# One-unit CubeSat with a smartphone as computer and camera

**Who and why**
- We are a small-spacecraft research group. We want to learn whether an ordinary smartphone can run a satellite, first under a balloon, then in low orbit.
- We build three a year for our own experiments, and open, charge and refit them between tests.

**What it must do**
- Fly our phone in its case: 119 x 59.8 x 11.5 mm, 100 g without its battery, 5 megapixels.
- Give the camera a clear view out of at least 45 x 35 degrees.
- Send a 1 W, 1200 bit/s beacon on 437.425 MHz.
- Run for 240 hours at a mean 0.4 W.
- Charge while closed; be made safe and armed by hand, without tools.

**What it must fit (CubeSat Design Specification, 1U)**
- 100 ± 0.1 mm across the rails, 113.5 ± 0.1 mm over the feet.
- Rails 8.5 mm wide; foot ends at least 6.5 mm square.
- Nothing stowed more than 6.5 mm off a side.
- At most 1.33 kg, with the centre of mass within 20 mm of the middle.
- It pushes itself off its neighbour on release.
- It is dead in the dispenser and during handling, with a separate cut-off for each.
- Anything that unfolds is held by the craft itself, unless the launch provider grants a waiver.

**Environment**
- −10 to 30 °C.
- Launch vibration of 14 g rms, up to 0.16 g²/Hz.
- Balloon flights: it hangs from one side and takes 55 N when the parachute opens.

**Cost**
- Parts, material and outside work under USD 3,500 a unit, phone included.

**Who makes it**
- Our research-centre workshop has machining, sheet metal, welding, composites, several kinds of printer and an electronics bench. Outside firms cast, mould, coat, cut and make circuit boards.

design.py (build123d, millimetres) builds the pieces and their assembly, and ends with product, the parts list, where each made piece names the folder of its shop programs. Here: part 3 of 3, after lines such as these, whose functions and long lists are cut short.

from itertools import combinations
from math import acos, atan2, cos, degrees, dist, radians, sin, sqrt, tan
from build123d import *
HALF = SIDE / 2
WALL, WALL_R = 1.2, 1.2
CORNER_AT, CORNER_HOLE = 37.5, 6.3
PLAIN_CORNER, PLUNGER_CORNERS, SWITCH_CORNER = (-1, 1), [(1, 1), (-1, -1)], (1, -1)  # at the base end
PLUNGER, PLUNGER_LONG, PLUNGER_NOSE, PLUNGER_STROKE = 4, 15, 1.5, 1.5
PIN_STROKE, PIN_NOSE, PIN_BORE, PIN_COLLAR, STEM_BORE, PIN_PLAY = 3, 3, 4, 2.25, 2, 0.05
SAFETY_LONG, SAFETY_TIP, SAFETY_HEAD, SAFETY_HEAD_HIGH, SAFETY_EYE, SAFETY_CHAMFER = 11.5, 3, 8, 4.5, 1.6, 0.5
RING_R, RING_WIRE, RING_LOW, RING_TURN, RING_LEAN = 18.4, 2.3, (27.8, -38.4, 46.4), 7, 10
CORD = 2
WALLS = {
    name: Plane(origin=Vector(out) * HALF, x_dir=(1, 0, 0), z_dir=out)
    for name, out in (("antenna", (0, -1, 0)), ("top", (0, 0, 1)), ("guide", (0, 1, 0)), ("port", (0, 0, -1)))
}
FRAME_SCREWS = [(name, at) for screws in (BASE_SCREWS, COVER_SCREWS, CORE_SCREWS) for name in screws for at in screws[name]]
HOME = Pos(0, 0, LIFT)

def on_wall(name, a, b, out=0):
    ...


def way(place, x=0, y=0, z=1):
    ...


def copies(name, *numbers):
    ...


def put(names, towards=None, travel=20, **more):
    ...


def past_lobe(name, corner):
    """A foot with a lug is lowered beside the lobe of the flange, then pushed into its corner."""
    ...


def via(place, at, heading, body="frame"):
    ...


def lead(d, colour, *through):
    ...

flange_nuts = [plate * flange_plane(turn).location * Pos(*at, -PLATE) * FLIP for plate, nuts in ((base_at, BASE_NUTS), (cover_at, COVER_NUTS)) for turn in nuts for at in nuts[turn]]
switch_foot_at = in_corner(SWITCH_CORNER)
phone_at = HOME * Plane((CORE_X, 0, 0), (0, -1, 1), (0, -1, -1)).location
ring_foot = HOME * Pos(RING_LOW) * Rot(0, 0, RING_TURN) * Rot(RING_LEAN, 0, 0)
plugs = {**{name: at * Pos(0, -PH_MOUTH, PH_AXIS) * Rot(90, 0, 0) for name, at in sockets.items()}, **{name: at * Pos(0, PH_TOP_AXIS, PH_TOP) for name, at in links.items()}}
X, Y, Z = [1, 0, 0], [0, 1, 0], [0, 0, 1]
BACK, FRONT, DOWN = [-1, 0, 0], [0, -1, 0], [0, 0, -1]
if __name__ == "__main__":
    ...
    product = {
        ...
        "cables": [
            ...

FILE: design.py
            # The cord ties the ring to a second corner; its knots and the line up to the balloon are left off
            lead(CORD, "#f0479c cord", via(ring_foot, (0, 0, 2 * RING_R - RING_WIRE / 2), (0.6, 0.25, -1), "ring"), via(HOME, (38, -37, 68), (0.6, 0.4, -1)),
                 via(HOME, (49.5, -30, 53.5), (0.4, 1, -0.45)), via(HOME, (51, -10, 50.8), Y), via(HOME, (44, 22, 55), (-0.4, 1, 0.25)), via(HOME, (CORNER_AT, CORNER_AT - 1, HALF - WALL), DOWN)),
        ],
        # A lead comes with both its plugs: the second goes in as the groups come together, on the lead's slack, and not in the step that lists it
        # The coax is plugged into the beacon while the stack is open; its lug is drawn out through the window once the tube is on
        # Sockets, standoffs and contacts are soldered with the other parts of their board, in one pass
        # From the cells' going in until the safety pin is home, a strip of tape holds the deployment pin down, so that nothing is live; it is no piece
        "order": [
            put("Base plate-1"),
            *[put(f"Clinch nut-{n}", way(flange_nuts[n - 1]), 3) for n in range(1, 8)],
            put(copies("Clinch nut", *range(12, 16)), X), put(copies("Clinch stud", 1, 2, 3, 4), BACK),
            put("Foot-5", BACK), put("Short screw-5", X),
            *[past_lobe(f"Plunger foot-{n}", corner) for n, corner in enumerate(PLUNGER_CORNERS, 1)], put(copies("Frame screw", 15, 16), BACK),
            *[put([f"Plunger case-{n}", f"Plunger nose-{n}"], X, 30) for n in (1, 2)],
            {"group": "deployment switch", "steps": [
                put("Switch foot-1"), put("Deployment spring-1", BACK), put("Deployment pin-1", BACK), put("Pin clip-1", way(switch_foot_at, 1, 0, 0), 6),
                put(["Micro switch-1", "Switch lever-1"], way(switch_foot_at, 0, 1, 0), 10), put(copies("Switch screw", 1, 2), way(switch_foot_at, 0, 1, 0)),
            ]},
            past_lobe("@deployment switch", SWITCH_CORNER), put("Frame screw-17", BACK),
            {"group": "safety switch", "steps": [
                put("Switch carrier-1"), put(copies("M3 insert", 1, 2), BACK), put(copies("M2 insert", 1, 2), X),
                put(["Micro switch-2", "Switch lever-2"], X), put(copies("Switch screw", 3, 4), X),
            ]},
            {"put": ["@safety switch"], "path": [[0, 0, 5], [30, 0, 0]]}, put(copies("Frame screw", 13, 14), BACK),
            put(copies("Spacer", 1, 2, 3, 4), X),
            {"group": "avionics", "steps": [
                put("Watchdog board-1"), put(copies("Beacon standoff", 1, 2, 3, 4), X), put(["Six-way socket-1", "Three-way socket-1", "Four-way socket-1"], X),
                put("Beacon radio-1", X), put(copies("Beacon screw", 1, 2, 3, 4), X), put("Coax plug-1", DOWN, 8), put("Beacon plug-1", Z, 6),
                put("Six-way plug-1", Y, 6), put(["Three-way plug-1", "Four-way plug-1"], FRONT, 6),
            ]},
            put("@avionics", X, 30), put(copies("Stack standoff", 1, 2, 3, 4), X),
            {"group": "positive end", "steps": [
                put("Positive board-1"), put([*copies("Plus contact", *range(1, 13)), *copies("Plate standoff", *range(1, 9)), "Link socket-1"], X),
                put(["Six-way socket-2", "Charge socket-1", "Switch socket-1"], BACK), put("Six-way plug-2", Z, 6),
            ]},
            put("@positive end", X, 25), put("Switch plug-1", Y, 6), put(copies("Plate spacer", 1, 2, 3, 4), X), put("Pressure plate-1", X),
            {"group": "base holder", "steps": [put("Base holder-1"), put("Phone pad-1", X), put(copies("Face pad", *range(1, 6)), X)]},
            put("@base holder", X, 25), put(copies("Red holder screw", *range(1, 9)), X), put("Four-way plug-3", X), put(copies("Post", 1, 2, 3, 4), X),

            {"group": "computer", "steps": [
                put("Phone-1"), put("Adapter board-1", way(phone_at)), put(["Three-way socket-2", "Four-way socket-2"], way(phone_at)),
                put("Three-way plug-2", way(plugs["serial"]), 5), put("Four-way plug-2", way(plugs["adapter"]), 5), put("USB plug-1", way(phone_at, 1, 0, 0)),
            ]},
            put("@computer", X, 85), put(copies("Cell", *range(1, 13)), X, 75),
            {"group": "negative end", "steps": [
                put("Negative board-1"), put([*copies("Cell contact spring", *range(1, 13)), *copies("Holder standoff", *range(1, 6)), "Link socket-2"], BACK),
                put("Cover holder-1", BACK), put(copies("Blue holder screw", *range(1, 6)), BACK), put("Four-way plug-4", BACK),
                put("M3 insert-3", FRONT), put("M3 insert-4", Y), put(["Phone pad-2", *copies("Cell pad", *range(1, 13))], BACK), put(copies("Face pad", *range(6, 11)), BACK),
            ]},
            put("@negative end", X, 25), put(copies("Button screw", 1, 2, 3, 4), X),
            {"group": "tube", "steps": [
                put("Wall shell-1"), put("Port wall-1", Z, 10), put(copies("Seam rivet", *range(1, 9)), DOWN, 8), put("Stud screw-1", Z, 8), put("Stud nut-1", DOWN, 6),
                put("Stud screw-2", Y, 8), put("Feed tag-1", FRONT, 6), put("Stud nut-2", FRONT, 6),
            ]},
            put("@tube", X, 105),
            {"group": "cover", "steps": [
                put("Cover plate-1"), *[put(f"Clinch nut-{n}", way(flange_nuts[n - 1]), 3) for n in range(8, 12)],
                put(copies("Foot", 1, 2, 3, 4), X), put(copies("Short screw", 1, 2, 3, 4), BACK),
            ]},
            put("@cover", X),
            *[put([f"Frame screw-{n}" for n, (wall, _) in enumerate(FRAME_SCREWS, 1) if wall == name], way(on_wall(name, 0, 0))) for name in WALLS],
            {"group": "antenna block", "steps": [put("Antenna block-1"), put("Feed insert-1", Y, 8), put(copies("Lip sleeve", 1, 2), BACK, 8)]},
            {"group": "tape guide", "steps": [put("Tape guide-1"), put(copies("Lip sleeve", 3, 4), BACK, 8)]},
            put("@antenna block", FRONT), put("@tape guide", Y), put(copies("Button screw", 5, 6, 7, 8), BACK),
            put(["Antenna tape-1", "Antenna tip-1"], BACK, 25), put("Feed lug-1", X), put("Short screw-6", FRONT), put("Earth tag-1", FRONT), put("Earth screw-1", FRONT),
            {"group": "safety pin", "steps": [put("Safety pin-1"), put("Grip ring-1", Z, 8)]},
            put("@safety pin", DOWN), put("Ring-1", in_place="wound"),
        ],
        "show": [
            {"move": {"antenna": 90}, "seconds": 1.1},
            {"move": {"antenna tip": 90}, "seconds": 0.5},
            {"move": {"deployment pin": PIN_STROKE, "plunger 1": PLUNGER_STROKE, "plunger 2": PLUNGER_STROKE}, "seconds": 0.7},
            {"move": {"safety pin": 2 * SAFETY_LONG}, "seconds": 1},
            {"move": {"deployment pin": 0, "plunger 1": 0, "plunger 2": 0}, "seconds": 0.4},
            {"move": {"antenna tip": 0}, "seconds": 0.2},
            {"move": {"antenna": -20, "ring": -8}, "seconds": 0.6},
            {"move": {"antenna": 12}, "seconds": 0.4},
            {"move": {"antenna": -5, "ring": 0}, "seconds": 0.4},
            {"move": {"antenna": 0}, "seconds": 0.5},
        ],
        "stands": False,
        "spec": {"grams": 1100, "volts": 3.7, "watts": 0.4, "run_hours": 240, "celsius": [-10, 30], "g2_per_hz": 0.16,
                 "loads": [{"on": "Ring-1", "newtons": 55, "way": Z}]},  # five times the weight, when the parachute opens
    }
